**Hand-over after site visit: awning window for a housing contractor**

The customer refits bathrooms, kitchens and halls in masonry flats. They want a white awning window: one sash, hung at the top and swinging outward, with obscured glass. Volume is 60,000 a year, all one size.

- **Opening:** the holes in the wall are 610 to 620 mm square, so the frame is 600 x 600 mm. Fitters pack the gap with mortar or foam and carry 6 mm nail plugs.
- **Depth:** at most 50 mm front to back, handle aside.
- **Mass:** at most 7 kg, so that one person can lift it into place.
- **Light:** at least 0.2 m² of clear glass area.
- **Use:** one hand opens it to at least 55 degrees with no more than 100 N. It must stay where it is left, at any angle, with nothing to hook or set, and gusts should not slam it.
- **Abuse:** a 100 N push or pull on the handle, shut or fully open, must break nothing.
- **Weather:** the tender fixes a wind test of 950 Pa, pressure and suction, with no lasting damage, and a water test of 150 Pa with no leak. Steam inside, rain and sun outside.
- **Upkeep:** seals and glass must be replaceable with the frame left in the wall.

The maker is a general window and hardware firm. It presses, moulds, casts, machines, welds and bends, works timber, extrudes metal, plastics and rubber, and paints, plates and anodises. Glass, fasteners, springs and catalogue hardware come from the usual suppliers.

**Design reasoning**

## What wind, weight and hand ask

The seal line encloses about 554 x 541 mm, or 0.30 m². At 950 Pa that is 285 N. Under suction half goes to a latch at the bottom and a quarter to each top corner. The seals push outward too: I estimate 40 to 110 N a metre over 2.2 m, so up to 240 N. The worst loads are then about 260 N on the latch and 130 N on each top corner.

The pane is 524 x 506 x 4 mm: 0.524 x 0.506 x 0.004 x 2,500 = 2.65 kg. The sash comes to 4 kg and the window to about 6. A 6 mm pane would add 1.3 kg and leave nothing of the 7 kg limit. At 4 mm, wind stress is about 0.287 x 0.00095 x 500² / 4² = 4.3 MPa, which is low for glass.

## Choices that set the layout

| Question | Taken | Alternative | Why it loses |
|---|---|---|---|
| Members | Aluminium extrusions | PVC in the same outline | With one latch, each half of the bottom rail overhangs 257 mm, with 36 N of wind along it and 36 N from the stile at its end. Aluminium bends 36 x 257³ x (1/8 + 1/3) / (70,000 x 12,000) = 0.33 mm. PVC, 28 times softer, bends 9 mm, and the seal is squeezed only 2 |
| Hanging | Two friction stays | Top hinges with friction | Hinges must hold 39 N x 282 mm x sin 65° = 10 N m. The stays need about 13.5 N of drag a side |
| Corners | Square, screwed into ports | Mitred with cleats | A mitre wants equal sections; head, sill and jambs all differ |
| Glazing | Sash screwed together round the pane | Snap-in beads | Four more lengths to cut and fit, when the corners need screwing anyway |
| Latching | One, in the middle | One at each side | Two handles to turn, to save 0.33 mm at the corners |

## Holding the sash at any angle

Each stay lies in a 15.5 mm pocket between jamb and stile. A 195 mm strut swings out from a foot in the track, and a 95 mm brace draws a slider down. A 40 mm link carries the sash's top down and out. The slider travels 94 mm and the sash opens 65 degrees.

The sash's centre rises only about 40 mm, so the weight asks for 39 x 40 / 94 / 2 = 8 N a side on average; I estimate 13.5 N at most. A leaf spring, bent 0.4 mm over a 20 mm span by a set screw, gives 83 N. It presses a nylon pad on the track's floor and the brass slider under its flanges, for about 45 N of drag. Near shut the slider hardly moves, so two nested disc springs under each pivot rivet add friction there. It then takes 24 N at the handle to move the sash; with single springs 12 N would do.

The pad meets a stop at full opening. Shut, the tip of each sash bar sits in a 20 degree pocket in the nose cap, which holds the top corner against suction.

## Pulling the sash in

A quarter turn brings a nylon tongue over the sill's fin. It laps the fin by 9 mm, and its ramps draw the sash in until the 6 mm seal is squeezed to 4. Three disc springs in series hold tongue, base and lever together with a little over 600 N, so the lever has no end play and stays where it is left.

Two wings on the lever's spigot drive the tongue and stop against lands in the base. With 100 N on the lever's end, each wing takes 8,450 / (2 x 4.6) = 920 N on about 5 mm², or 180 MPa. That is close to what zinc bears.

## Keeping rain out

- The head's drip leg laps the top rail by 1.5 mm. A 10 mm flange on each stile covers the stay's arms and ends 0.5 mm short of the track's face.
- The bulb seal stops air. The space outside it is vented, so little water is driven against it.
- Two 5 mm holes drain the bottom rail into the sill's channel, which empties through two gaps 12 mm wide.
- The frame is 44 mm deep, and 45 over the drip's nose.

## Pieces and how they are made

At 60,000 a year, dies and moulds are justified for every repeated shape.

| Pieces | Material | Process | What it asks of the shape |
|---|---|---|---|
| Head, sill, jambs, rails, stiles | 6063-T6, white powder | Extrude, saw, drill; rout head and sill | Walls near 1.4, open screw ports, notches reached from one side |
| Seals | EPDM sponge, dense foot | Extrude, cut | One section for all four sides |
| Gaskets | EPDM | Extrude, mitre | One section |
| Track | 304 | Punch, roll-form | Radii near one thickness |
| Strut, brace, link, sash bar, stop | 304, 1.9 mm | Blank, countersink the brace, tumble | Flat |
| Slider | Brass C260, 1.9 mm | Pierce, emboss, blank, tap | Sloped ridge |
| Friction spring | 301 | Blank | Flat |
| Anchors | Galvanised steel, 0.76 mm | Pierce, dimple, blank | Shallow dimple |
| Foot, nose cap | Zinc, painted | Die-cast | Draft, cored holes |
| Handle base, lever | Zinc, white powder | Die-cast; tap the lever | Draft; pivot faces masked |
| Friction pad; tongue | PA6; PA6-GF30 | Mould | Straight pull, even walls |

Bought: patterned pane, tapping and M4 screws, semi-tubular rivets, nylon washers and spacers, disc springs.

## Putting it together

1. Press seals and anchors into the frame members.
2. Rivet the stays and screw their tracks to the jambs, arms swung open.
3. Put gaskets, rails and stiles round the pane and screw the corners, with silicone in the seams.
4. Screw sill and head to the jambs, with silicone in the seams.
5. Hang the sash between the opened stays. Slots in the bars set its height by 1.5 mm either way.
6. Build the latch on the bench, then fix it with two M4 screws.

## Against the brief

- **Frame 600 x 600:** met; holes of 610 to 620 leave 5 to 10 mm a side.
- **Depth 50:** met, 45.
- **Mass 7 kg:** met, about 6.
- **Light 0.2 m²:** met, 502 x 484 mm = 0.24 m².
- **Opening 55 degrees:** met, 65.
- **Hand force 100 N:** to be tested. I estimate 24 to 67 N, and up to 94 at full opening, of which the pivots take 2 x 19 = 38.
- **Stays where left:** to be tested; 45 N of drag against 13.5 needed.
- **No slamming:** missed near shut. The sash turns there about the tips of its bars, 543 mm above the handle and 288 above its own middle. The 24 N at the handle equal 24 x 543 / 288 = 45 N of wind, or 45 / 0.30 = 150 Pa, so a stronger gust can still shut it. Single disc springs under the pivot rivets would give way at half of that. More drag would cost hand force, which has only 6 N to spare at full opening. Near shut, though, the hand has 100 - 24 = 76 N to spare, so the stay needs a brake that grips only there. Until it has one the miss stays open, and the customer must say what gust counts. Gusts and hand force must be tried.
- **100 N on the handle:** to be tested. The wings are the tight spot, and above about 70 N pulled into the room the lever rocks on its springs. A thicker bridge on the base would relieve the wings. Fully open, the load runs through the stays' arms and stops, and is still to be worked out.
- **950 Pa:** to be tested. The sill's 2 mm fin is a tight place: spreading the latch load at 45 degrees gives 6 x 260 x 20.5 / (49 x 2²) = 163 MPa, just under the alloy's minimum yield of about 170. On an estimated load that proves nothing: the fin must be thickened, or its stress worked out more closely, before the die is cut.
- **Water at 150 Pa:** to be tested. With the sash set lowest, the drip's lap falls to nothing, so its leg must be lengthened or the bars' slots shortened.
- **Steam, rain and sun:** to be tested. Steel parts are stainless or galvanised, aluminium is coated.
- **Wall fixing:** met for size, with 6.5 mm anchor holes. The anchors' grip in the frame is to be tested.
- **Upkeep:** met for seals, which pull off the fins toward the outside with the sash open; to be tested for glass. The sash comes off its stays and one stile is unscrewed and cut free of its silicone, so a pane can't be changed with the window shut. The bars' screws are driven from the side, where a deep reveal leaves only about 25 mm for the tool; a right-angle driver that fits has to be found, or the fixing moved.

The stay fills its pocket, so the powder coats need room of their own. On each side the jamb's seat, both faces of the stile and the rail's end carry a coat of about 0.07 mm: 8 x 0.07 = 0.56 mm over the width. The sash's rails are therefore sawn to 513.4 mm. The model leaves out the coats, and so shows the rails at 514.

design.py (build123d, millimetres) builds the pieces and their assembly, and ends with product, the parts list, where each made piece names the folder of its shop programs. Its other words: bodies: what moves as one, the first standing still; joins: how the copies of a body hold; joints: a tree, each at 0 in the pose drawn; holds_by: the pair that keeps a setting, or hand, or load; flexible: thin and springy; stops: copies that meet at the end of a range; loops: pins that close a linkage; order: each copy with the way it comes from, and how far; show: about six seconds of the product at work; stands: false if it is held, hung or bolted down; mounted: what a wall, door or bench holds; set: formed after fitting; tube: a soft hose that may be pinched shut; carries: the load of its use; yearly: how many are made in a year; spec: the ratings, loads, sizes and flows of such a product.

FILE: design.py
"""White aluminium awning window on two friction stays, with a quarter-turn latch. The room is at -y."""
from math import asin, cos, radians, sin, sqrt, tan

from build123d import *


# Members run along x; in their sections y is the depth and u the distance from the frame's outer edge.
SIZE, DEPTH = 600, 44
HALF = SIZE / 2
WALL, PAD, EDGE_R = 1.4, 3, 0.4  # walls, screw pads and their corners
SEAM = 0.3  # play at the notched corners, filled with silicone
PILOT, CLEAR, ACCESS = 2.8, 3.8, 7.2  # holes for ST3.5 tapping screws and their heads
PORT_R, M4_CORE, DRAFT = PILOT / 2 + 1.3, 3.3, 1

# Frame
SILL_LIP, SILL_BAND, SILL_FIN = 4.5, 13, 28.5  # where each step of head and sill ends
JAMB_LIP, JAMB_LINE, JAMB_FIN, LINE_DEEP = 5, 17, 33, 0.3
FIN_Y, FIN_T = 10, 2  # the fins lie this far behind the lip; the sill is thicker where it bears the latch
BAND_Y = FIN_Y - FIN_T  # the jambs' fins bed on the back of the band
UPSTAND_Y, DRIP = 37, 20  # the sash sheds rain outside the sill's upstand, and the head's drip laps the top rail
DRIP_KNEE, DRIP_OUT, DRIP_TIP = 13, 1, 1  # the drip's nose flares out, clear of the closing sash with all its stays' play
JAMB_L = SIZE - 2 * SILL_LIP
PORT_U = JAMB_LIP + PILOT / 2
JAMB_PORTS = [(y, PORT_U) for y in (14.5, 37.2)]
DRAIN_X, DRAIN_W, WEEP = 220, 12, 5
SEAL_W, SEAL_H, SEAL_T, SEAL_Y = 7, 6, 1, FIN_Y + 5  # sponge, drawn free; the shut sash flattens it by 2, with 40 to 110 N a metre
SEAL_L, SILL_SEAL = SIZE - 2 * JAMB_FIN, SILL_FIN - 2
ANCHOR_T, ANCHOR_L, ANCHOR_W, ANCHOR_HEAD = 0.76, 100, 25, 20
JAMB_ANCHOR, SILL_ANCHOR = -220, 30  # of their heads; the sill's pair takes the pull of the latch
ANCHOR_HOLES, ANCHOR_HOLE, DIMPLE_D, DIMPLE_H = (60, 80), 6.5, 4, 1.1
ANCHOR_PRESS = 0.1  # drawn free, so far into the web with its dimple and into the lips with its ends
ANCHOR_DROP = WALL + ANCHOR_T + DIMPLE_H - ANCHOR_PRESS

# 14 inch friction stay: x runs up the track from the strut's foot, levels count from the jamb
FOOT_Z, STAY_Y, SEAT = 252, 26, JAMB_LIP + 2.2
TRACK_W, TRACK_H, TRACK_T, TRACK_R, TRACK_GAP = 18, 5, 0.91, 1, 11.8
TRACK_FROM, TRACK_TO = -26, 330
TRACK_SCREWS = FOOT_SCREW, STOP_SCREW, CAP_SCREW = -16, 118, 322
ARM_W, ARM_T, SPACER_T, EYE = 16, 1.9, 3, 4.2  # eyes for 4 mm semi-tubular rivets
SINK, SUNK = 1.1, 0.2  # the knee crosses the track, so its rivet is flared in a countersink and ends inside the brace
DISC_T, DISC_FREE, DISC_SET = 0.4, 0.6, 0.85  # each rivet is set on two nested disc springs of 210 N each, for a drag of about 800 N mm
STRUT, KNEE, BRACE, LINK, SLIDER = 195, 135, 95, 40, 30  # between pivots
STRUT_OUT = 2.4  # the strut leans, so that a push on the sash starts it outward
SWING = 40.3  # of the strut; it opens the sash 65 degrees
BAR_FROM, BAR_TIP, BAR_SCREWS, BAR_SLOT = -35, 141, (-25, 35, 85), 3  # along the bar from the strut's pivot; slots set the sash's height
BAR_PITCH, TIP_R, TIP_ANGLE = KNEE + BRACE + SLIDER + LINK - STRUT, 3, 15  # the shut sash turns about the tip, which leaves its cap lengthwise
CAP_W, CAP_WALL, CAP_ANGLE, CAP_PLAY = 16.6, 3.3, 20, 0.05
SHOE_W, SHOE_T, SHOE_END, BOSS_D = 15.8, 2.8, 9.5, 10.4
SLIDER_L, SLIDER_W, RIDGE_W, RIDGE_H, RIDGE_R, SET_SCREW_L = 46, 14, 8, 1.6, 1, 5
PAD_T, PAD_RIM, LEAF_L, LEAF_W, LEAF_T, LEAF_SPAN = 1, 2.2, 24, 9.5, 0.61, 20
LEAF_BEND = 0.4  # the set screw bends the leaf so far; its 80 N press pad and slider apart, for a drag of 45 N
SHOE_MID, SHOE_TOP, SCREW_SEAT = TRACK_T + SHOE_T / 2, TRACK_T + SHOE_T, TRACK_T + ARM_T
SLIDER_LEVEL, LEAF_LEVEL = TRACK_H - TRACK_T - ARM_T, TRACK_T + PAD_T
BRACE_LEVEL = SLIDER_LEVEL + RIDGE_H + ARM_T
STRUT_LEVEL = BRACE_LEVEL + SPACER_T
BAR_LEVEL = STRUT_LEVEL + ARM_T + SPACER_T
STACK = BAR_LEVEL + ARM_T


def slider_at(angle):
    """Place of the brace's pivot on the track when the strut leans out by this angle."""
    return KNEE * cos(angle) + sqrt(BRACE**2 - (KNEE * sin(angle)) ** 2)


def on_bar(x):
    """A point on the shut bar, whose tip lies over the middle of the track."""
    return STRUT_PIN + Vector(sqrt(BAR_TIP**2 - STRUT_OUT**2), -STRUT_OUT) * x / BAR_TIP


LEAN = asin(STRUT_OUT / STRUT)
STROKE = slider_at(LEAN) - slider_at(LEAN + radians(SWING))
FOOT_PIN, SLIDER_PIN = Vector(0, 0), Vector(slider_at(LEAN), 0)
KNEE_PIN, STRUT_PIN = (Vector(cos(LEAN), sin(LEAN)) * r for r in (KNEE, STRUT))
LINK_PIN, TOP_PIN = SLIDER_PIN + Vector(SLIDER, 0), on_bar(BAR_PITCH)
SLIDER_MID = (SLIDER_PIN + LINK_PIN) / 2
# Each pivot, with the levels between which its rivet grips
FOOT_PIVOT, SHOE_PIVOT, KNEE_PIVOT, *ARM_PIVOTS = PIVOTS = [
    (FOOT_PIN, 0, STRUT_LEVEL + ARM_T), (SLIDER_PIN, BRACE_LEVEL - ARM_T, BRACE_LEVEL + ARM_T), (KNEE_PIN, BRACE_LEVEL, STRUT_LEVEL + ARM_T),
    (LINK_PIN, BRACE_LEVEL - ARM_T, STRUT_LEVEL + ARM_T), (STRUT_PIN, STRUT_LEVEL, STACK), (TOP_PIN, STRUT_LEVEL, STACK)]
FOOT_RELIEF, FOOT_RELIEF_DEEP, BAR_RELIEF = 7, 0.5, 11  # in jamb and stile, for the rivets' ends

# Sash; its members wrap round the gasketed pane
SASH_Y, SASH_BACK = 19, 40
STILE_OUT, STILE_IN, RAIL_OUT, RAIL_IN = SEAT + STACK, 43, 18.5, 52
REBATE, NIB, NIB_H, FLANGE = 7, 0.6, 1.2, 10
STILE_L, RAIL_L = SIZE - 2 * RAIL_OUT, SIZE - 2 * STILE_IN  # coats aren't drawn; to make room for them the rails are sawn 0.6 shorter
RAIL_PORTS = [(34.8, u) for u in (24.5, 40)]

# Glazing
PANE_Y, PANE_T, PANE_GAP = 25, 4, 2  # its middle, its thickness and the gap at its edge
GASKET_LIP, GASKET_PRESS, STILE_GASKET_L = 6, 0.5, SIZE - 2 * RAIL_IN
POCKET = PANE_Y - SASH_Y - WALL  # half the width of the pane's pocket

# Latch: x right, y up, z from the sash's face into the room, about the pivot
PIVOT_Z, TURN = 44.5, 90
BASE_W, BASE_H, BASE_T, SCREW_PITCH, SCREW_DROP, M4_CLEAR = 43.5, 20.5, 3, 33, 3.5, 4.5
TONGUE_Z = SASH_Y - FIN_Y  # the tongue bears on the sill's fin
BRIDGE_W, BRIDGE_IN, BRIDGE_Z, BRIDGE_T = 19.6, 15.2, TONGUE_Z, 3  # the tongue lies flat on the bridge
TONGUE_W, TONGUE_T, TONGUE_REACH, TONGUE_TIP, NOSE_T, RAMP = 21, 8, 25, 9.5, 4.5, 2.5
HUB_Z, LEVER_W, LEVER_L = TONGUE_Z + TONGUE_T, 18, 84.5
LEVER_FRONT = [(-10, 20), (0, 25), (8, 32), (18, 39), (35, 43.5), (56, 46), (85, 46.5)]
LEVER_BACK = [(85, 43), (56, 42), (35, 39), (20, 34.5), (LEVER_W / 2 + 0.5, 27)]
SPIGOT_D, STUB_D, WING_R, WING_W, CORE_DEEP, TAP_DEEP = 8, 7, 5.9, 4, 13, 11.5
HUB_FLOOR, TONGUE_WALL = Plane((0, 0, HUB_Z + 4.5), z_dir=(-0.6, 0, 1)), 2.7
# Under the bridge, a flanged screw is tightened on the spigot's end and sets three greased disc springs in series. Their 600 N (390 to 800
# with 0.2 of error in the stack) keep the lever square against 70 N at the grip and give it a drag of about 1400 N mm
DISH_D, DISH_BORE, DISH_T, DISH_FREE, DISH_SET, DISHES = 14, 7.2, 0.8, 1.1, 0.92, 3
SHOULDER = BRIDGE_Z - BRIDGE_T
SPIGOT_END = SHOULDER - DISHES * DISH_SET
UP = (Align.CENTER, Align.CENTER, Align.MIN)


# ---- Features that several pieces share
def rect(y0, y1, u0, u1, mode=Mode.ADD):
    with Locations(((y0 + y1) / 2, (u0 + u1) / 2)):
        Rectangle(abs(y1 - y0), abs(u1 - u0), mode=mode)


def screw_port(at, opens):
    with Locations(Pos(at) * Rot(Z=opens)):
        Circle(PORT_R)
        Circle(PILOT / 2, mode=Mode.SUBTRACT)
        Polygon((0, 0), (2.8, -1.6), (2.8, 1.6), align=None, mode=Mode.SUBTRACT)


def seal_groove(edge):
    middle = edge - SEAL_W / 2
    rect(FIN_Y, SEAL_Y, edge - SEAL_W, edge)
    rect(FIN_Y + FIN_T, SEAL_Y - 1, middle - 2.2, middle + 2.2, Mode.SUBTRACT)
    rect(SEAL_Y - 1, SEAL_Y, middle - 1.2, middle + 1.2, Mode.SUBTRACT)


def anchor_lips(lip):
    """The channel on a member's back, which holds the anchors and keys into the mortar."""
    for edge, way in ((0, 1), (DEPTH, -1)):
        rect(edge, edge + way * WALL, 0, lip)
        rect(edge, edge + way * (WALL + 1.8), 0, lip - ANCHOR_DROP + ANCHOR_PRESS)


def sash_tube(outer, inner):
    """A tube with a pocket for the pane, whose mouth has two nibs for the gasket."""
    floor = inner - REBATE
    rect(SASH_Y, SASH_BACK, outer, inner)
    rect(SASH_Y + WALL, SASH_BACK - WALL, outer + WALL, floor - WALL, Mode.SUBTRACT)
    rect(PANE_Y + POCKET + WALL, SASH_BACK - WALL, floor - WALL, inner - WALL, Mode.SUBTRACT)
    rect(PANE_Y - POCKET, PANE_Y + POCKET, floor, inner - NIB_H, Mode.SUBTRACT)
    rect(PANE_Y - POCKET + NIB, PANE_Y + POCKET - NIB, floor, inner, Mode.SUBTRACT)


def round_corners(section):
    short = [v for e in section.edges() if e.length < 2.4 * EDGE_R or e.geom_type != GeomType.LINE for v in e.vertices()]
    fillet([v for v in section.vertices() if v not in short], EDGE_R)


def length_of(section, length):
    with BuildPart() as bar:
        extrude(Plane.YZ * section, length / 2, both=True)
    return bar.part


def drill(holes):
    """Holes along z as (x, y, z of the mouth, diameter, depth); a negative depth goes down."""
    for x, y, z, d, deep in holes:
        with Locations((x, y, z + deep / 2)):
            Cylinder(d / 2, abs(deep), mode=Mode.SUBTRACT)


def up_member(x, hand):
    """A place on the stay, along an upright member; hand is -1 on the left and 1 on the right."""
    return hand * (FOOT_Z + x - HALF)


# ---- Frame
def cross_section():
    """What head and sill share: the web, and the band and fin that carry the seal."""
    rect(0, WALL, 0, SILL_LIP)
    rect(0, DEPTH, SILL_LIP - WALL, SILL_LIP)
    rect(0, FIN_Y, SILL_LIP - FIN_T, SILL_LIP)
    Polygon((BAND_Y, SILL_LIP), (FIN_Y, SILL_LIP), (FIN_Y, SILL_BAND), (FIN_Y + FIN_T, SILL_BAND + 0.3),
            (FIN_Y + FIN_T, SILL_FIN), (FIN_Y, SILL_FIN), (FIN_Y, SILL_BAND + 1.9), (BAND_Y, SILL_BAND + 1.3), align=None)
    seal_groove(SILL_SEAL)


def jamb_bed():
    """The band's back keeps square corners, so that the jambs' fins lie tight on it."""
    rect(FIN_Y, FIN_Y + FIN_T, SILL_LIP, SILL_BAND, Mode.SUBTRACT)


def sill_section():
    with BuildSketch() as section:
        cross_section()
        anchor_lips(SILL_LIP)
        rect(UPSTAND_Y, UPSTAND_Y + WALL, SILL_LIP, SILL_BAND)
        round_corners(section)
        jamb_bed()
    return section.sketch


def head_section():
    with BuildSketch() as section:
        cross_section()
        rect(DEPTH - WALL, DEPTH, 0, DRIP_KNEE)
        Polygon((DEPTH - WALL, DRIP_KNEE), (DEPTH, DRIP_KNEE), (DEPTH + DRIP_OUT, DRIP), (DEPTH + DRIP_OUT - DRIP_TIP, DRIP), align=None)
        round_corners(section)
        jamb_bed()
    return section.sketch


def jamb_section():
    with BuildSketch() as section:
        rect(0, DEPTH, JAMB_LIP - WALL, JAMB_LIP)
        anchor_lips(JAMB_LIP)
        rect(FIN_Y, FIN_Y + WALL + LINE_DEEP, JAMB_LIP, JAMB_FIN)
        Polygon((FIN_Y, JAMB_LINE - 0.5), (FIN_Y + LINE_DEEP, JAMB_LINE), (FIN_Y, JAMB_LINE + 0.5), align=None, mode=Mode.SUBTRACT)
        rect(FIN_Y, JAMB_PORTS[1][0], JAMB_LIP, SEAT)  # the track's seat
        rect(FIN_Y, JAMB_PORTS[0][0] - PILOT / 2, SEAT, PORT_U + PILOT / 2)
        for port in JAMB_PORTS:
            screw_port(port, 90)
        seal_groove(JAMB_FIN)
        round_corners(section)
    return section.sketch


# Notches for the jambs and the drains, as (from x, to x, from y, to y, floor)
FIN_END, BAND_END, UPSTAND_END = (HALF - u - SEAM for u in (JAMB_FIN, JAMB_LIP, PORT_U + PORT_R))
END_NOTCHES = [(FIN_END, HALF, BAND_Y, SEAL_Y, SILL_BAND), (BAND_END, HALF, 0, DEPTH + DRIP_OUT, SILL_LIP)]
UPSTAND_NOTCHES = [(x0, x1, SEAL_Y, DEPTH, SILL_LIP) for x0, x1 in ((UPSTAND_END, HALF), (DRAIN_X - DRAIN_W / 2, DRAIN_X + DRAIN_W / 2))]
CORNER_HOLES = [(end * (HALF - u), y, SILL_LIP - WALL, CLEAR, WALL) for end in (-1, 1) for y, u in JAMB_PORTS]


def cross_member(section, notches):
    with BuildPart() as member:
        add(length_of(section, SIZE))
        for x0, x1, y0, y1, floor in notches:
            with BuildSketch(Plane.XY.offset(floor)):
                rect(x0, x1, y0, y1)
                rect(-x0, -x1, y0, y1)
            extrude(amount=SILL_FIN, mode=Mode.SUBTRACT)
        drill(CORNER_HOLES)
    return member.part


def make_head():
    return cross_member(head_section(), END_NOTCHES)


def make_sill():
    return cross_member(sill_section(), END_NOTCHES + UPSTAND_NOTCHES)


def jamb_holes(hand):
    return [(up_member(x, hand), STAY_Y, JAMB_LIP - WALL, PILOT, SEAT - JAMB_LIP + WALL) for x in TRACK_SCREWS]


def make_jamb(hand):
    with BuildPart() as jamb:
        add(length_of(jamb_section(), JAMB_L))
        drill(jamb_holes(hand))
        drill([(up_member(0, hand), STAY_Y, SEAT, FOOT_RELIEF, -FOOT_RELIEF_DEEP)])
        with Locations(Pos(up_member(0, hand), STAY_Y, SEAT - FOOT_RELIEF_DEEP) * Rot(X=180)):  # the drill's point
            Cone(FOOT_RELIEF / 2, 0, 0.3 * FOOT_RELIEF, align=UP, mode=Mode.SUBTRACT)
    return jamb.part


def seal_section():
    """A hollow sponge bulb, co-extruded with a dense arrowhead foot that is pressed in from outside, about the groove's middle."""
    with BuildSketch() as bulb:
        rect(SEAL_Y, SEAL_Y + SEAL_H, -SEAL_W / 2, SEAL_W / 2)
        fillet(bulb.vertices().group_by(Axis.X)[-1], 3.2)
    with BuildSketch() as section:
        add(bulb.sketch)
        offset(bulb.sketch, -SEAL_T, mode=Mode.SUBTRACT)
        rect(SEAL_Y - 1, SEAL_Y, -1, 1)
        Polygon((SEAL_Y - 1, -1.8), (SEAL_Y - 1, 1.8), (SEAL_Y - 2.7, 0.6), (SEAL_Y - 2.7, -0.6), align=None)
    return section.sketch


def make_seal(length):
    return length_of(seal_section(), length)


def anchor_blank():
    with BuildSketch() as blank:
        Rectangle(ANCHOR_HEAD, DEPTH - 2 * WALL - 0.4)
        rect(0, ANCHOR_L - ANCHOR_HEAD / 2, -ANCHOR_W / 2, ANCHOR_W / 2)
        fillet(blank.vertices(), 2)
        with Locations([(x, 0) for x in ANCHOR_HOLES]):
            Circle(ANCHOR_HOLE / 2, mode=Mode.SUBTRACT)
    return blank.sketch


def make_anchor():
    # Its head is pressed along a member's back and grips by its dimple; the fitter bends the tail out into the mortar
    with BuildPart() as anchor:
        extrude(anchor_blank(), ANCHOR_T)
        for z, mode in ((ANCHOR_T, Mode.ADD), (0, Mode.SUBTRACT)):
            with Locations((0, 0, z)):
                Cone(DIMPLE_D / 2 + DIMPLE_H, DIMPLE_D / 2, DIMPLE_H, align=UP, mode=mode)
    return anchor.part


# ---- Sash
def rail_section():
    with BuildSketch() as section:
        sash_tube(RAIL_OUT, RAIL_IN)
        rect(SASH_Y, SASH_Y + PAD, PIVOT_Z - 2 * SCREW_DROP, RAIL_IN - REBATE)  # takes the latch's screws
        for y, u in RAIL_PORTS:
            rect(y, SASH_BACK, u - PILOT / 2, u + PILOT / 2)
            screw_port((y, u), 180)
        round_corners(section)
    return section.sketch


def stile_section():
    with BuildSketch() as section:
        sash_tube(STILE_OUT, STILE_IN)
        rect(SASH_Y, STAY_Y + TRACK_W / 2, STILE_OUT, STILE_OUT + PAD)  # takes the bar's screws
        rect(SASH_BACK - WALL, SASH_BACK, STILE_OUT - FLANGE, STILE_OUT)  # covers the stay's arms, and passes over its track when open
        round_corners(section)
    return section.sketch


WEEP_HOLES = [(end * DRAIN_X, PANE_Y, RAIL_OUT, WEEP, RAIL_IN - REBATE - RAIL_OUT) for end in (-1, 1)]  # drain pocket and tube
BASE_SCREWS = [(end * SCREW_PITCH / 2, -SCREW_DROP) for end in (-1, 1)]
SASH_SCREWS = [(end * (HALF - u), y, STILE_IN - WALL) for end in (-1, 1) for y, u in RAIL_PORTS]


def make_top_rail():
    return length_of(rail_section(), RAIL_L)


def make_bottom_rail():
    with BuildPart() as rail:
        add(make_top_rail())
        drill(WEEP_HOLES)
        with Locations(Plane.XZ.offset(-SASH_Y)), Locations([(x, PIVOT_Z + y) for x, y in BASE_SCREWS]):
            Hole(2, PAD)  # tapped M4
    return rail.part


def stile_holes(hand):
    stay_holes = [*[(on_bar(x), PILOT) for x in BAR_SCREWS], (STRUT_PIN, BAR_RELIEF), (TOP_PIN, BAR_RELIEF)]
    return [*[(x, y, STILE_OUT, ACCESS, PAD) for x, y, u in SASH_SCREWS], *[(x, y, u, CLEAR, WALL) for x, y, u in SASH_SCREWS],
            *[(up_member(p.X, hand), STAY_Y + p.Y, STILE_OUT, d, PAD) for p, d in stay_holes]]


def make_stile(hand):
    with BuildPart() as stile:
        add(length_of(stile_section(), STILE_L))
        drill(stile_holes(hand))
    return stile.part


# ---- Glazing
def gasket_section():
    """A channel round the pane's edge, drawn free; u counts from the pocket's mouth.

    Each side hooks behind a nib and presses the pane with a rib and a lip; the arched base gives way to an oversize pane."""
    glass, press, edge, nib = PANE_T / 2, PANE_T / 2 - GASKET_PRESS, PANE_GAP - REBATE, POCKET - NIB
    half = [(glass, edge), (glass, -3), (press, -2), (press, 0), (glass + 0.7, 1), (glass + 0.7, 2.5), (press, GASKET_LIP - 1), (press, GASKET_LIP),
            (glass + 1, GASKET_LIP - 0.5), (POCKET + 0.9, 1.5), (POCKET + 0.9, 0), (nib, 0), (nib, -NIB_H), (POCKET, -NIB_H), (POCKET, -2),
            (glass + 1.5, -REBATE), (glass + 0.5, -REBATE), (glass, 1 - REBATE)]
    with BuildSketch() as section, Locations((PANE_Y, 0)):
        Polygon(*half, *[(-y, u) for y, u in reversed(half)], align=None)
    return section.sketch


def make_gasket(length):
    with BuildPart() as gasket:
        add(length_of(gasket_section(), length + 4 * REBATE))
        for end in (-1, 1):
            split(bisect_by=Plane((end * length / 2, 0, 0), z_dir=(end, 0, 1)), keep=Keep.BOTTOM)  # mitres
    return gasket.part


def make_pane():
    lap = REBATE - PANE_GAP
    with BuildPart() as pane:
        Box(RAIL_L + 2 * lap, PANE_T, STILE_GASKET_L + 2 * lap)
    return pane.part


# ---- Stay
TRACK_HOLES = [(0, EYE), *[(x, CLEAR) for x in TRACK_SCREWS]]


def make_track():
    with BuildPart() as track:
        with BuildSketch(Plane.YZ.offset(TRACK_FROM)), Locations((0, TRACK_H / 2)):
            RectangleRounded(TRACK_W, TRACK_H, TRACK_R + TRACK_T)
            RectangleRounded(TRACK_W - 2 * TRACK_T, TRACK_H - 2 * TRACK_T, TRACK_R, mode=Mode.SUBTRACT)
            Rectangle(TRACK_GAP, TRACK_H, align=(Align.CENTER, Align.MIN), mode=Mode.SUBTRACT)
        extrude(amount=TRACK_TO - TRACK_FROM)
        drill([(x, 0, 0, d, TRACK_T) for x, d in TRACK_HOLES])
    return track.part


def arm(*eyes):
    with BuildPart() as link:
        with BuildSketch():
            SlotCenterPoint((eyes[-1] / 2, 0), (eyes[-1], 0), ARM_W)
            with Locations([(x, 0) for x in (0, *eyes)]):
                Circle(EYE / 2, mode=Mode.SUBTRACT)
        extrude(amount=ARM_T)
    return link.part


def make_strut():
    return arm(KNEE, STRUT)


def make_brace():
    with BuildPart() as brace:
        add(arm(BRACE))
        with Locations(Pos(BRACE, 0) * FLIP):
            CounterSinkHole(EYE / 2, EYE / 2 + SINK, counter_sink_angle=90)
    return brace.part


def make_link():
    return arm(LINK)

def nose(x, r, angle, side):
    """A round end about x, whose flanks open toward -x at this angle until they are side from the middle."""
    a = radians(angle)
    touch, back = x + r * sin(a), x - (side - r / cos(a)) / tan(a)
    with Locations((x, 0)):
        Circle(r)
    Polygon((touch, -r * cos(a)), (touch, r * cos(a)), (back, side), (back, -side), align=None)
    return back

def make_sash_bar():
    with BuildPart() as bar:
        with BuildSketch() as blank:
            rect(BAR_FROM, nose(BAR_TIP, TIP_R, TIP_ANGLE, ARM_W / 2), -ARM_W / 2, ARM_W / 2)
            fillet(blank.vertices().group_by(Axis.X)[0], TIP_R)
            with Locations((0, 0), (BAR_PITCH, 0)):
                Circle(EYE / 2, mode=Mode.SUBTRACT)
            with Locations([(x, 0) for x in BAR_SCREWS]):
                SlotCenterToCenter(BAR_SLOT, CLEAR, mode=Mode.SUBTRACT)
        extrude(amount=ARM_T)
    return bar.part


def slider_blank():
    with BuildSketch() as blank:
        RectangleRounded(SLIDER_L, SLIDER_W, 1)
        with GridLocations(SLIDER, 0, 2, 1):
            Circle(EYE / 2, mode=Mode.SUBTRACT)
        Circle(M4_CORE / 2, mode=Mode.SUBTRACT)
    return blank.sketch


def make_slider():
    """A brass pressing under the track's flanges; its ridge carries brace, link and set screw."""
    with BuildPart() as slider:
        extrude(slider_blank(), ARM_T)
        for z, mode in ((ARM_T, Mode.ADD), (0, Mode.SUBTRACT)):
            with BuildSketch(Plane.XY.offset(z)):
                RectangleRounded(SLIDER + RIDGE_W + 2 * RIDGE_H, RIDGE_W + 2 * RIDGE_H, RIDGE_R + RIDGE_H)
            extrude(amount=RIDGE_H, taper=45, mode=mode)
        drill([(x, 0, RIDGE_H, d, ARM_T) for x, d in ((-SLIDER / 2, EYE), (0, 4), (SLIDER / 2, EYE))])  # the middle one is tapped M4
    return slider.part


def shoe(x0, x1):
    """The plate that lies under the track's flanges."""
    with BuildSketch(Plane.YZ.offset(x0)) as section, Locations((0, SHOE_MID)):
        RectangleRounded(SHOE_W, SHOE_T, TRACK_R)
    extrude(section.sketch, x1 - x0)


def make_friction_pad():
    """A nylon tray round the slider that rubs on the track's floor; the leaf bridges its window, between two ribs."""
    with BuildPart() as pad:
        shoe(-SLIDER / 2 - SHOE_END, SLIDER / 2 + SHOE_END)
        split(bisect_by=Plane.XY.offset(TRACK_T + PAD_RIM), keep=Keep.BOTTOM)
        with BuildSketch(Plane.XY.offset(LEAF_LEVEL)):
            RectangleRounded(SLIDER_L + 0.2, SLIDER_W + 0.2, 1)
        extrude(amount=PAD_RIM, mode=Mode.SUBTRACT)
        with Locations((0, 0, LEAF_LEVEL)), GridLocations(LEAF_L + 0.4 + PAD_T, 0, 2, 1):
            Box(PAD_T, RIDGE_W, PAD_T, align=UP)
        with BuildSketch():
            RectangleRounded(LEAF_SPAN, LEAF_W + 1.5, 0.5)
        extrude(amount=LEAF_LEVEL, mode=Mode.SUBTRACT)
    return pad.part


def make_friction_spring():
    # Drawn free and flat, with its bend shared between pad and screw
    with BuildPart() as leaf:
        with BuildSketch():
            RectangleRounded(LEAF_L, LEAF_W, 1)
        extrude(amount=LEAF_T)
    return leaf.part


def screw_seat(x):
    drill([(x, 0, 0, CLEAR, SCREW_SEAT), (x, 0, SCREW_SEAT, ACCESS, SHOE_TOP - SCREW_SEAT)])


def foot_core():
    return turned((0, TRACK_T), (EYE / 2 + 0.2, TRACK_T), (EYE / 2, STRUT_LEVEL), (0, STRUT_LEVEL))


def make_foot():
    """The strut's post; one rivet passes through strut, post and track."""
    with BuildPart() as foot:
        shoe(TRACK_FROM, SHOE_END)
        with BuildSketch(Plane.XY.offset(SHOE_TOP)):
            Circle(BOSS_D / 2)
        extrude(amount=STRUT_LEVEL - SHOE_TOP, taper=DRAFT)
        fillet(foot.edges().filter_by(GeomType.CIRCLE).sort_by_distance((0, 0, SHOE_TOP))[0], EDGE_R)
        add(foot_core(), mode=Mode.SUBTRACT)
        screw_seat(FOOT_SCREW)
    return foot.part


def make_stop():
    with BuildPart() as stop:
        with BuildSketch():
            RectangleRounded(2 * (SLIDER_PIN.X - STROKE - SHOE_END - STOP_SCREW), SLIDER_W, 1)
            Circle(CLEAR / 2, mode=Mode.SUBTRACT)
        extrude(amount=ARM_T)
    return stop.part


def make_nose_cap():
    """Its steep pocket wedges the bar's tip in, so that play along the track hardly eases the head's seal."""
    tip, mouth = on_bar(BAR_TIP).X, TRACK_TO + 0.2
    r = TIP_R + CAP_PLAY - (BAR_LEVEL - SHOE_TOP) * tan(radians(DRAFT))
    with BuildPart() as cap:
        shoe(CAP_SCREW - 2 * SHOE_END, mouth + 1)
        with BuildSketch(Plane.XY.offset(SHOE_MID)) as head:
            rect(mouth, tip + r + CAP_WALL, -CAP_W / 2, CAP_W / 2)
            fillet(head.vertices().group_by(Axis.X)[-1], 7)
            fillet(head.vertices().group_by(Axis.X)[0], 0.8)
        extrude(amount=STACK - 0.5 - SHOE_MID, taper=DRAFT)
        extrude(head.sketch, SHOE_MID, dir=(0, 0, -1))
        with BuildSketch(Plane.XY.offset(SHOE_TOP)):
            flare = nose(tip, r, CAP_ANGLE, 4.2)
            Polygon((flare, -4.2), (flare, 4.2), (flare - 4, 7.5), (flare - 4, -7.5), align=None)  # lead-in
        extrude(amount=STACK, taper=-DRAFT, mode=Mode.SUBTRACT)
        screw_seat(CAP_SCREW)
    return cap.part


# ---- Latch
def winged(play):
    """The spigot's section; its wings drive the tongue and stop in the base."""
    with BuildSketch() as section:
        Circle(WING_R + play)
        Rectangle(3 * WING_R, WING_W + 2 * play, mode=Mode.INTERSECT)
        Circle(SPIGOT_D / 2 + play)
    return section.sketch


def hat(width, bridge, foot, top):
    """An outline across the base: two feet and a drafted bridge."""
    lean = (top - foot) * tan(radians(3))
    half = [(width / 2, -width), (width / 2, foot), (bridge / 2 + lean, foot), (bridge / 2, top)]
    with BuildSketch(Plane.XZ) as outline:
        Polygon(*half, *[(-x, z) for x, z in reversed(half)], align=None)
        fillet(outline.vertices(), EDGE_R)
    return outline.sketch


def make_handle_base():
    with BuildPart() as base:
        with BuildSketch():
            RectangleRounded(BASE_W, BASE_H, 0.8)
        extrude(amount=BRIDGE_Z, taper=1.5)
        extrude(hat(2 * BASE_W, BRIDGE_W, BASE_T, BRIDGE_Z), BASE_H, both=True, mode=Mode.INTERSECT)
        extrude(hat(2 * BASE_W, BRIDGE_IN, 0, SHOULDER), BASE_H, both=True, mode=Mode.SUBTRACT)
        with BuildSketch(Plane.XY.offset(SHOULDER)):  # two lands leave the wings a quarter turn
            Circle(WING_R + 0.2)
            for way in (-1, 1):
                rect(way * WING_W / 2, way * SPIGOT_D, -way * WING_W / 2, -way * SPIGOT_D, Mode.SUBTRACT)
            Circle(SPIGOT_D / 2 + 0.15)
        extrude(amount=BRIDGE_T, taper=-DRAFT, mode=Mode.SUBTRACT)
        with BuildSketch(), Locations(BASE_SCREWS):
            Circle(M4_CLEAR / 2)
        extrude(amount=BASE_T, taper=-2, mode=Mode.SUBTRACT)
    return base.part


def make_tongue():
    side, tip = TONGUE_W / 2 - 0.3, TONGUE_TIP / 2
    with BuildPart() as tongue:
        for z, inset in ((0, 3.5), (RAMP, 0), (NOSE_T, 0.1)):  # the nose, with a ramp on each flank
            with BuildSketch(Plane.XY.offset(z)):
                Polygon((inset - side, 0.5 - side), (inset - tip, inset / 2 - TONGUE_REACH), (tip - inset, inset / 2 - TONGUE_REACH), (side - inset, 0.5 - side), align=None)
        loft(ruled=True)
        with BuildSketch():
            RectangleRounded(TONGUE_W, TONGUE_W, 0.6)
        extrude(amount=TONGUE_T, taper=DRAFT)
        with BuildSketch(Plane.XY.offset(TONGUE_WALL)) as pockets:  # under the lever's hub
            Rectangle(TONGUE_W - 2 * TONGUE_WALL, TONGUE_W - 2 * TONGUE_WALL)
            Circle(SPIGOT_D / 2 + 2, mode=Mode.SUBTRACT)
            Rectangle(TONGUE_W, WING_W + 4, mode=Mode.SUBTRACT)
            fillet(pockets.vertices(), 0.8)
        extrude(amount=TONGUE_T, taper=-DRAFT, mode=Mode.SUBTRACT)
        fillet(tongue.edges().filter_by_position(Axis.Z, TONGUE_WALL - 0.01, TONGUE_WALL + 0.01), 0.6)
        extrude(winged(0.15), TONGUE_T, taper=-DRAFT, mode=Mode.SUBTRACT)
    return tongue.part


def hub_core():
    # The hollow round the spigot, whose wings cross it as a rib
    with BuildPart() as core:
        with BuildSketch(Plane.XY.offset(HUB_Z)):
            RectangleRounded(11, 14, 1)
        extrude(amount=12, taper=2.5)
        split(bisect_by=HUB_FLOOR, keep=Keep.BOTTOM)
        fillet(core.faces().filter_by(HUB_FLOOR).edges(), 0.5)
    return core.part


def spigot():
    wings = SHOULDER + 0.3  # they end short of the disc springs
    with BuildPart() as pin:
        extrude(Pos(0, 0, wings) * winged(0), HUB_Z + 4, taper=-DRAFT)
        split(bisect_by=HUB_FLOOR.offset(1), keep=Keep.BOTTOM)
        with Locations((0, 0, SPIGOT_END)):
            Cone(STUB_D / 2 - 0.05, STUB_D / 2, wings - SPIGOT_END, align=UP)
    return pin.part


def lever_casting():
    side = LEVER_W / 2
    with BuildPart() as lever:
        with BuildSketch(Plane.XZ):
            with BuildLine():
                Spline(*LEVER_FRONT)
                Line(LEVER_FRONT[-1], LEVER_BACK[0])
                Spline(*LEVER_BACK)
                Polyline(LEVER_BACK[-1], (side, HUB_Z), (LEVER_FRONT[0][0], HUB_Z), LEVER_FRONT[0])
            make_face()
        extrude(amount=LEVER_W, both=True)
        with BuildSketch(Plane.XY.offset(HUB_Z)):
            rect(-side, LEVER_L, -side, side)
        extrude(amount=40, taper=0.7, mode=Mode.INTERSECT)
        fillet(lever.faces().sort_by(SortBy.AREA)[-1].edges(), 0.6)
        add(hub_core(), mode=Mode.SUBTRACT)
        add(spigot())
        with Locations((0, 0, SPIGOT_END)):
            Cone(1.5, 1.1, CORE_DEEP, align=UP, mode=Mode.SUBTRACT)
    return lever.part


def make_lever():
    with BuildPart() as lever:
        add(lever_casting())
        drill([(0, 0, SPIGOT_END, M4_CORE, CORE_DEEP), (0, 0, SPIGOT_END, 4, TAP_DEEP)])  # tapped M4
        with Locations((0, 0, SPIGOT_END + CORE_DEEP)):  # the drill's point
            Cone(M4_CORE / 2, 0, 0.3 * M4_CORE, align=UP, mode=Mode.SUBTRACT)
    return lever.part


# ---- Bought parts
def turned(*outline):
    with BuildPart() as part:
        with BuildSketch(Plane.XZ):
            Polygon(*outline, align=None)
        revolve(axis=Axis.Z)
    return part.part


def make_tapping_screw(length):
    return turned((0, -length), (0.35, -length), (1.75, 2.8 - length), (1.75, 0), (3.3, 0), (3.3, 1.7), (2.2, 2.9), (0, 2.9))


def make_bar_screw():
    return turned((0, -9.5), (0.35, -9.5), (1.75, -6.7), (1.75, 0), (3.5, 0), (3.5, 1.2), (2.6, 2), (0, 2))


def make_set_screw():
    return turned((0, -SET_SCREW_L), (1.5, -SET_SCREW_L), (2, 0.5 - SET_SCREW_L), (2, 0), (1.1, 0), (1.1, -2), (0, -2))


def make_pivot_rivet(grip, sunk):
    """Drawn with its end rolled over, or flared in its countersink."""
    rolled = [(2, 0), (3, 0), (2.8, -0.6), (1.8, -0.6), (1.4, 0), (0, 0.8)]
    flared = [(2, SINK + 0.1), (EYE / 2 + SINK - SUNK, SUNK), (2.2, SUNK), (1.4, 1), (0, 1.8)]
    return turned((0, 1.2), (2, 0.95), (3.5, 0.3), (3.5, 0), (2, 0), *[(r, z - grip) for r, z in (flared if sunk else rolled)])


def make_pivot_spring():
    # Drawn free
    return turned((4, 0), (4, DISC_T), (EYE / 2, DISC_FREE), (EYE / 2, DISC_FREE - DISC_T))


def make_button_screw(length, head):
    """M4, with a 2.5 hexagon socket; a head over 7.6 is a flange."""
    with BuildPart() as screw:
        with BuildSketch(Plane.XZ):
            with BuildLine():
                Polyline((1.55, 2.2), (0, 2.2), (0, -length), (1.55, -length), (2, 0.5 - length), (2, 0), (head / 2, 0), (head / 2, 0.6), (3.6, 0.6))
                RadiusArc((3.6, 0.6), (1.55, 2.2), -4.4)
            make_face()
        revolve(axis=Axis.Z)
        with BuildSketch(Plane.XY.offset(2.2)):
            RegularPolygon(1.25, 6, major_radius=False)
        extrude(amount=-1.3, mode=Mode.SUBTRACT)
    return screw.part


def ring(bore, d, high):
    return turned((bore / 2, 0), (d / 2, 0), (d / 2, high), (bore / 2, high))


def make_lever_spring():
    # Drawn free, about its middle
    top = DISH_FREE / 2
    return turned((DISH_D / 2, -top), (DISH_D / 2, DISH_T - top), (DISH_BORE / 2, top), (DISH_BORE / 2, top - DISH_T))


# ---- Places
BOTTOM, TOP, LEFT, RIGHT = (Pos(0, 0, HALF) * Rot(Y=a) * Pos(0, 0, -HALF) for a in (0, 180, 90, -90))
HANDS = (-1, 1)
LATCH = Pos(0, SASH_Y, PIVOT_Z) * Rot(X=90)
FLIP = Rot(X=180)


def on_stay(hand, at=FOOT_PIN, level=0, toward=None):
    """At a point of the left or right stay, with z away from the jamb and x up the track or toward another point."""
    way = toward - at if toward else Vector(1, 0)
    return Plane((hand * (HALF - SEAT - level), STAY_Y + at.Y, FOOT_Z + at.X), (0, way.Y, way.X), (-hand, 0, 0)).location


def both(piece, at=FOOT_PIN, level=0, toward=None, turn=Pos()):
    return [on_stay(hand, at, level, toward) * turn * piece for hand in HANDS]


def rivets(*pivots, sunk=False):
    return [copy for at, low, high in pivots for copy in both(make_pivot_rivet(high + DISC_SET - low, sunk), at, high + DISC_SET)]


if __name__ == "__main__":
    long_screw, short_screw, bar_screw = make_tapping_screw(19), make_tapping_screw(9.5), make_bar_screw()
    disc, spacer, anchor, base_screw = make_pivot_spring(), ring(4.3, 12, SPACER_T), make_anchor(), make_button_screw(8, 7.6)
    sill_seal, jamb_seal, rail_gasket, stile_gasket = make_seal(SEAL_L), make_seal(JAMB_L), make_gasket(RAIL_L), make_gasket(STILE_GASKET_L)
    assembly = Compound(children=[
        BOTTOM * make_sill(),  # Sill-1
        TOP * make_head(),  # Head-1
        LEFT * make_jamb(-1),  # Left jamb-1
        RIGHT * make_jamb(1),  # Right jamb-1
        *[side * Pos(x, y, u) * FLIP * long_screw for side in (BOTTOM, TOP) for x, y, u, *_ in CORNER_HOLES],  # Frame screw
        *[side * Pos(0, 0, SILL_SEAL - SEAL_W / 2) * sill_seal for side in (BOTTOM, TOP)],  # Sill seal
        *[side * Pos(0, 0, JAMB_FIN - SEAL_W / 2) * jamb_seal for side in (LEFT, RIGHT)],  # Jamb seal
        *[side * Pos(0, DEPTH / 2, lip - ANCHOR_DROP) * Rot(Z=a) * Pos(x, 0) * anchor
          for side, lip, x in ((LEFT, JAMB_LIP, JAMB_ANCHOR), (RIGHT, JAMB_LIP, JAMB_ANCHOR), (BOTTOM, SILL_LIP, SILL_ANCHOR)) for a in (0, 180)],  # Anchor
        BOTTOM * make_bottom_rail(),  # Bottom rail-1
        TOP * make_top_rail(),  # Top rail-1
        LEFT * make_stile(-1),  # Left stile-1
        RIGHT * make_stile(1),  # Right stile-1
        *[side * Pos(at) * FLIP * long_screw for side in (LEFT, RIGHT) for at in SASH_SCREWS],  # Sash screw
        Pos(0, PANE_Y, HALF) * make_pane(),  # Pane-1
        *[side * Pos(0, 0, RAIL_IN) * rail_gasket for side in (BOTTOM, TOP)],  # Rail gasket
        *[side * Pos(0, 0, STILE_IN) * stile_gasket for side in (LEFT, RIGHT)],  # Stile gasket
        *both(make_track()),  # Track
        *both(make_foot()),  # Foot
        *both(make_stop(), Vector(STOP_SCREW, 0), TRACK_T),  # Stop
        *both(make_nose_cap()),  # Nose cap
        *[copy for x in TRACK_SCREWS for copy in both(short_screw, Vector(x, 0), SCREW_SEAT)],  # Track screw
        *both(make_slider(), SLIDER_MID, SLIDER_LEVEL),  # Slider
        *both(make_friction_pad(), SLIDER_MID),  # Friction pad
        *both(make_friction_spring(), SLIDER_MID, LEAF_LEVEL - LEAF_BEND / 2),  # Friction spring
        *both(make_set_screw(), SLIDER_MID, LEAF_LEVEL + LEAF_T - LEAF_BEND + SET_SCREW_L),  # Set screw
        *both(make_strut(), FOOT_PIN, STRUT_LEVEL, STRUT_PIN),  # Strut
        *both(make_brace(), SLIDER_PIN, BRACE_LEVEL, KNEE_PIN),  # Brace
        *both(make_link(), LINK_PIN, STRUT_LEVEL, TOP_PIN),  # Link
        *both(make_sash_bar(), STRUT_PIN, BAR_LEVEL, TOP_PIN),  # Sash bar
        *[copy for x in BAR_SCREWS for copy in both(bar_screw, on_bar(x), BAR_LEVEL, turn=FLIP)],  # Bar screw
        *rivets(FOOT_PIVOT),  # Foot rivet
        *rivets(SHOE_PIVOT),  # Shoe rivet
        *rivets(KNEE_PIVOT, sunk=True),  # Knee rivet
        *rivets(*ARM_PIVOTS),  # Arm rivet
        *[copy for nest in (0, DISC_T) for at, low, high in PIVOTS for copy in both(disc, at, high + nest)],  # Pivot spring
        *both(ring(4.3, 12, SPACER_T - ARM_T), KNEE_PIN, BRACE_LEVEL + ARM_T),  # Pivot washer
        *[copy for at, low, high in ARM_PIVOTS for copy in both(spacer, at, low + ARM_T)],  # Pivot spacer
        LATCH * make_handle_base(),  # Handle base-1
        *[LATCH * Pos(x, y, BASE_T) * base_screw for x, y in BASE_SCREWS],  # Base screw
        LATCH * Pos(0, 0, TONGUE_Z) * make_tongue(),  # Tongue-1
        LATCH * make_lever(),  # Lever-1
        *[LATCH * Pos(0, 0, SPIGOT_END + (n + 0.5) * DISH_SET) * Rot(X=180 * (n + 1)) * make_lever_spring() for n in range(DISHES)],  # Lever spring
        LATCH * Pos(0, 0, SPIGOT_END) * FLIP * make_button_screw(10, 9.4),  # Lever screw-1
    ])


# ---- Bodies, joints and order of assembly; copies on the left stay have odd numbers
def copies(name, *numbers):
    return [f"{name}-{n}" for n in numbers]


def put(names, way, travel=40, **more):
    return {"put": names if isinstance(names, list) else [names], "from": way, "travel": travel, **more}


def pin(hand, at):
    return {"at": list(on_stay(hand, at, STRUT_LEVEL).position), "axis": [-1, 0, 0]}


def stay_bodies(n, side):
    return {f"{side} strut": [f"Strut-{n}", f"Foot rivet-{n}", f"Arm rivet-{n + 2}", f"Pivot spacer-{n + 2}", *copies("Pivot spring", n, n + 8, n + 12, n + 20)],
            f"{side} slider": [f"Slider-{n}", f"Friction pad-{n}", f"Friction spring-{n}", f"Set screw-{n}"],
            f"{side} brace": [f"Brace-{n}", f"Shoe rivet-{n}", f"Knee rivet-{n}", f"Pivot washer-{n}", *copies("Pivot spring", n + 2, n + 4, n + 14, n + 16)],
            f"{side} link": [f"Link-{n}", *copies("Arm rivet", n, n + 4), *copies("Pivot spacer", n, n + 4), *copies("Pivot spring", n + 6, n + 10, n + 18, n + 22)]}


def stay_joints(n, side, hand):
    # The hand drives the sash and both sliders follow; shut, the sash stops on the seals and the sliders meet nothing.
    drive = {"name": "open", "range": [0, STROKE], "after": {"latch": TURN}} if hand < 0 else {"name": f"{side} slider"}
    return [{**drive, "type": "slide", "on": "frame", "moves": f"{side} slider", **pin(hand, SLIDER_PIN), "axis": [0, 0, -1],
             "holds_by": [f"Friction pad-{n}", f"Track-{n}"]},
            *[{"name": f"{side} {name}", "type": "hinge", "on": on, "moves": f"{side} {name}", **pin(hand, at), "holds_by": [f"{piece}-{n}" for piece in rubbing]}
              for name, on, at, rubbing in (("strut", "frame", FOOT_PIN, ("Strut", "Foot")), ("brace", f"{side} slider", SLIDER_PIN, ("Brace", "Slider")),
                                            ("link", f"{side} slider", LINK_PIN, ("Pivot spacer", "Slider")))]]

def stay_steps(n, side, hand):
    inner, outer, above, below = [-hand, 0, 0], [hand, 0, 0], [0, 0, 1], [0, 0, -1]
    swung = {f"Strut-{n}": [0, 25, 0], f"Sash bar-{n}": [0, 25, -STROKE]}  # the stay is opened for its screws
    return [
        {"group": f"{side} pad", "steps": [{"put": [f"Friction pad-{n}"]}, put(f"Friction spring-{n}", inner)]},
        {"group": f"{side} arms", "steps": [{"put": [f"Slider-{n}"]}, *[put(names, inner) for names in (
            [f"Set screw-{n}", f"Brace-{n}", f"Pivot spacer-{n}"], [f"Link-{n}", f"Pivot washer-{n}"], f"Strut-{n}",
            copies("Pivot spring", n + 2, n + 4, n + 6), copies("Pivot spring", n + 14, n + 16, n + 18), [f"Shoe rivet-{n}", f"Knee rivet-{n}", f"Arm rivet-{n}"],
            copies("Pivot spacer", n + 2, n + 4), f"Sash bar-{n}", copies("Pivot spring", n + 8, n + 10),
            copies("Pivot spring", n + 20, n + 22), copies("Arm rivet", n + 2, n + 4))],
            put(f"@{side} pad", outer)]},
        {"group": f"{side} stay", "steps": [
            {"put": [f"Track-{n}"]}, put(f"Stop-{n}", below, 170), put(f"@{side} arms", above, 360), put(f"Foot-{n}", below),
            put(f"Pivot spring-{n}", inner), put(f"Pivot spring-{n + 12}", inner), put(f"Foot rivet-{n}", inner), put(f"Nose cap-{n}", above)]},
        {"group": f"{side} jamb", "steps": [
            {"put": [f"{side.title()} jamb-1"]}, put(f"Jamb seal-{n}", [0, 1, 0]), put(f"@{side} stay", inner),
            put(f"Anchor-{2 * n - 1}", [0, 0, -hand], 200), put(f"Anchor-{2 * n}", [0, 0, hand], 200),
            put(copies("Track screw", n, n + 2, n + 4), inner, aside=swung)]},
    ]


SIDES = [(1, "left", -1), (2, "right", 1)]
GLAZING = [("Rail gasket-1", "Bottom rail-1", [0, 0, -1]), ("Rail gasket-2", "Top rail-1", [0, 0, 1]),
           ("Stile gasket-1", "Left stile-1", [-1, 0, 0]), ("Stile gasket-2", "Right stile-1", [1, 0, 0])]
FRAME = {"Jamb seal-1": "Left jamb-1", "Jamb seal-2": "Right jamb-1", "Sill seal-1": "Sill-1", "Sill seal-2": "Head-1"}
LEVER_SPRINGS = copies("Lever spring", *range(DISHES, 0, -1))  # from the bridge to the screw's head
WHITE = "#ececf0 paint"
MADE = [
    (["Sill", "Head", "Left jamb", "Right jamb", "Bottom rail", "Top rail", "Left stile", "Right stile"], "aluminium 6063-T6", WHITE),
    (["Rail gasket", "Stile gasket"], "rubber EPDM", "black rubber"),
    (["Track", "Stop", "Strut", "Brace", "Link", "Sash bar"], "stainless steel 304", "stainless steel"),
    (["Slider"], "brass C260", "brass"),
    (["Friction pad"], "PA6", "black plastic"),
    (["Tongue"], "PA6-GF30", "black plastic"),
    (["Handle base", "Lever"], "zinc", WHITE),
    (["Foot", "Nose cap"], "zinc", "black paint"),
]
STAINLESS = {"material": "stainless steel 304", "finish": "stainless steel"}
SPRING = {"material": "stainless spring steel 301", "finish": "stainless steel", "flexible": True}
NYLON = {"material": "pa66", "finish": "white nylon"}
product = {
    "name": "Aluminium awning window",
    "yearly": 60000,
    "pieces": {
        **{name: {"folder": name.lower().replace(" ", "_"), "material": material, "finish": finish} for names, material, finish in MADE for name in names},
        **{f"{name} seal": {"folder": f"{name.lower()}_seal", "material": "foam", "finish": "black rubber", "tube": SEAL_H} for name in ("Sill", "Jamb")},
        "Anchor": {"folder": "anchor", "material": "galvanised steel DX51D", "finish": "zinc steel", "flexible": True},
        "Friction spring": {"folder": "friction_spring", **SPRING},
        "Pane": {"bought": "patterned glass pane 4 mm", "material": "glass", "finish": "clear"},  # drawn without its pattern
        "Frame screw": {"bought": "TAPPING 3.5x19", **STAINLESS},  # dipped in silicone
        "Sash screw": {"bought": "TAPPING 3.5x19", **STAINLESS},
        "Track screw": {"bought": "TAPPING 3.5x9.5", **STAINLESS},  # dipped in silicone
        "Bar screw": {"bought": "low pan head tapping screw for friction stays, ST3.5 x 9.5, head 7 x 2", **STAINLESS,
                      "threads": [{"male": True, "d": 3.5, "pitch": -1.3, "from": [0, 0, 0], "to": [0, 0, -9.5]}]},
        "Set screw": {"bought": f"ISO4026 M4x{SET_SCREW_L}", **STAINLESS},  # with a nylon locking patch
        **{f"{name} rivet": {"bought": f"semi-tubular rivet 4 x {length}, oval head, brass", "material": "brass C260", "finish": "brass", "set": True}
           for name, length in (("Foot", 14.5), ("Shoe", 7.5), ("Knee", 6.5), ("Arm", 10.5))},
        "Pivot spring": {"bought": "disc spring DIN 2093 A, 8 x 4.2 x 0.4, 210 N, stainless", **SPRING},
        "Pivot washer": {"bought": "nylon washer 4.3 x 12 x 1.1", **NYLON},
        "Pivot spacer": {"bought": "nylon spacer 4.3 x 12 x 3", **NYLON},
        "Base screw": {"bought": "ISO7380 M4x8", **STAINLESS, "finish": "blackened steel"},  # with a sealing and locking patch
        "Lever spring": {"bought": "disc spring DIN 2093 A, 14 x 7.2 x 0.8, 797 N, stainless", **SPRING},
        "Lever screw": {"bought": "flanged button head socket screw ISO 7380-2, M4 x 10, flange 9.4", **STAINLESS,  # with threadlocker
                        "threads": [{"male": True, "d": 4, "pitch": 0.7, "from": [0, 0, 0], "to": [0, 0, -10]}]},
    },
    "bodies": {
        "frame": ["Sill-1"],
        "sash": ["Pane-1", *[name for gasket, member, _ in GLAZING for name in (gasket, member)], *copies("Sash screw", *range(1, 9)),
                 *copies("Sash bar", 1, 2), *copies("Bar screw", *range(1, 7)), "Handle base-1", *copies("Base screw", 1, 2), *LEVER_SPRINGS],
        "lever": ["Lever-1", "Tongue-1", "Lever screw-1"],
        **stay_bodies(1, "left"), **stay_bodies(2, "right"),
    },
    "joins": [
        # An anchor is held by the spring of its dimpled head against web and lips, not by a grip all round
        *[[f"Anchor-{2 * n + k}", member, "press"] for n, member in enumerate(["Left jamb-1", "Right jamb-1", "Sill-1"]) for k in (1, 2)],
        # Silicone seals the eight corners; their screws carry the load
        *[[f"{cross}-1", f"{side} jamb-1", "glue"] for cross in ("Sill", "Head") for side in ("Left", "Right")],
        *[[f"{cross} rail-1", f"{side} stile-1", "glue"] for cross in ("Bottom", "Top") for side in ("Left", "Right")],
        *[[f"{cross}-{a}", f"{upright}-{b}", "glue"] for cross, upright in (("Sill seal", "Jamb seal"), ("Rail gasket", "Stile gasket")) for a in (1, 2) for b in (1, 2)],
        *[[seal, member, "snap"] for seal, member in FRAME.items()],
        *[[gasket, member, "snap"] for gasket, member, _ in GLAZING],
    ],
    "joints": [
        *[joint for side in SIDES for joint in stay_joints(*side)],
        {"name": "sash", "type": "hinge", "on": "left strut", "moves": "sash", **pin(-1, STRUT_PIN), "holds_by": ["Pivot spacer-3", "Sash bar-1"]},
        {"name": "latch", "type": "hinge", "on": "sash", "moves": "lever", "at": [0, FIN_Y, PIVOT_Z], "axis": [0, -1, 0], "range": [0, TURN],
         "holds_by": ["Tongue-1", "Handle base-1"]},
    ],
    "loops": [
        *[{"between": [f"{side} brace", f"{side} strut"], **pin(hand, KNEE_PIN)} for _, side, hand in SIDES],
        *[{"between": [f"{side} link", "sash"], **pin(hand, TOP_PIN)} for _, side, hand in SIDES],
        {"between": ["right strut", "sash"], **pin(1, STRUT_PIN)},
    ],
    "stops": [
        {"joint": "open", "at": STROKE, "between": ["Friction pad-1", "Stop-1"]},
        *[{"joint": "latch", "at": at, "between": ["Lever-1", "Handle base-1"]} for at in (0, TURN)],
    ],
    "order": [
        *[step for side in SIDES for step in stay_steps(*side)],
        {"group": "sill", "steps": [{"put": ["Sill-1"]}, put("Sill seal-1", [0, 1, 0]), put("Anchor-5", [1, 0, 0], HALF), put("Anchor-6", [-1, 0, 0], HALF)]},
        {"group": "head", "steps": [{"put": ["Head-1"]}, {"put": ["Sill seal-2"], "path": [[0, 10, 0], [0, 0, -20]]}]},
        {"group": "sash", "steps": [
            {"put": ["Pane-1"]}, *[put(gasket, way) for gasket, _, way in GLAZING], *[put(member, way) for _, member, way in GLAZING],
            put(copies("Sash screw", 1, 2, 3, 4), [-1, 0, 0]), put(copies("Sash screw", 5, 6, 7, 8), [1, 0, 0])]},
        # The latch is put together on the bench, where its screw draws up the springs
        {"group": "latch", "steps": [{"put": ["Lever-1"]}, *[put(name, [0, 1, 0]) for name in ("Tongue-1", "Handle base-1", *LEVER_SPRINGS, "Lever screw-1")]]},
        {"put": ["@sill"]}, put("@left jamb", [-1, 0, 0]), put("@right jamb", [1, 0, 0]), put(copies("Frame screw", 1, 2, 3, 4), [0, 0, -1]),
        put("@head", [0, 0, 1]), put(copies("Frame screw", 5, 6, 7, 8), [0, 0, 1]),
        # The sash is hung between the opened stays, whose bars spring over it until their rivets drop into the stiles
        {"put": ["@sash"], "path": [[0, 2, -3], [0, 60, 0]]},
        # The bars are screwed on from the stay's side, with the sash open
        *[put(copies("Bar screw", n, n + 2, n + 4), [hand, 0, 0]) for n, _, hand in SIDES],
        # The right screw goes in under the lever's bow, which leaves 26 for the key; with the lever 30 degrees up, a straight bit reaches it
        put("@latch", [0, -1, 0]), {"put": copies("Base screw", 1, 2), "path": [[0, -10, 0], [0, 0, 30]]},
    ],
    "show": [{"move": {"latch": TURN}, "seconds": 1}, {"move": {"open": STROKE}, "seconds": 2}, {"move": {"open": 0}, "seconds": 2}, {"move": {"latch": 0}, "seconds": 1}],
    "stands": False,
    "mounted": list(FRAME.values()),
    "carries": [{"on": ["Pane-1"], "newtons": 290, "way": [0, 1, 0]}],  # 950 Pa of suction
    "spec": {"size": [SIZE, None, SIZE], "grams": 6000, "loads": [{"on": "Lever-1", "newtons": 100, "way": [0, 0, -1]}]},
}
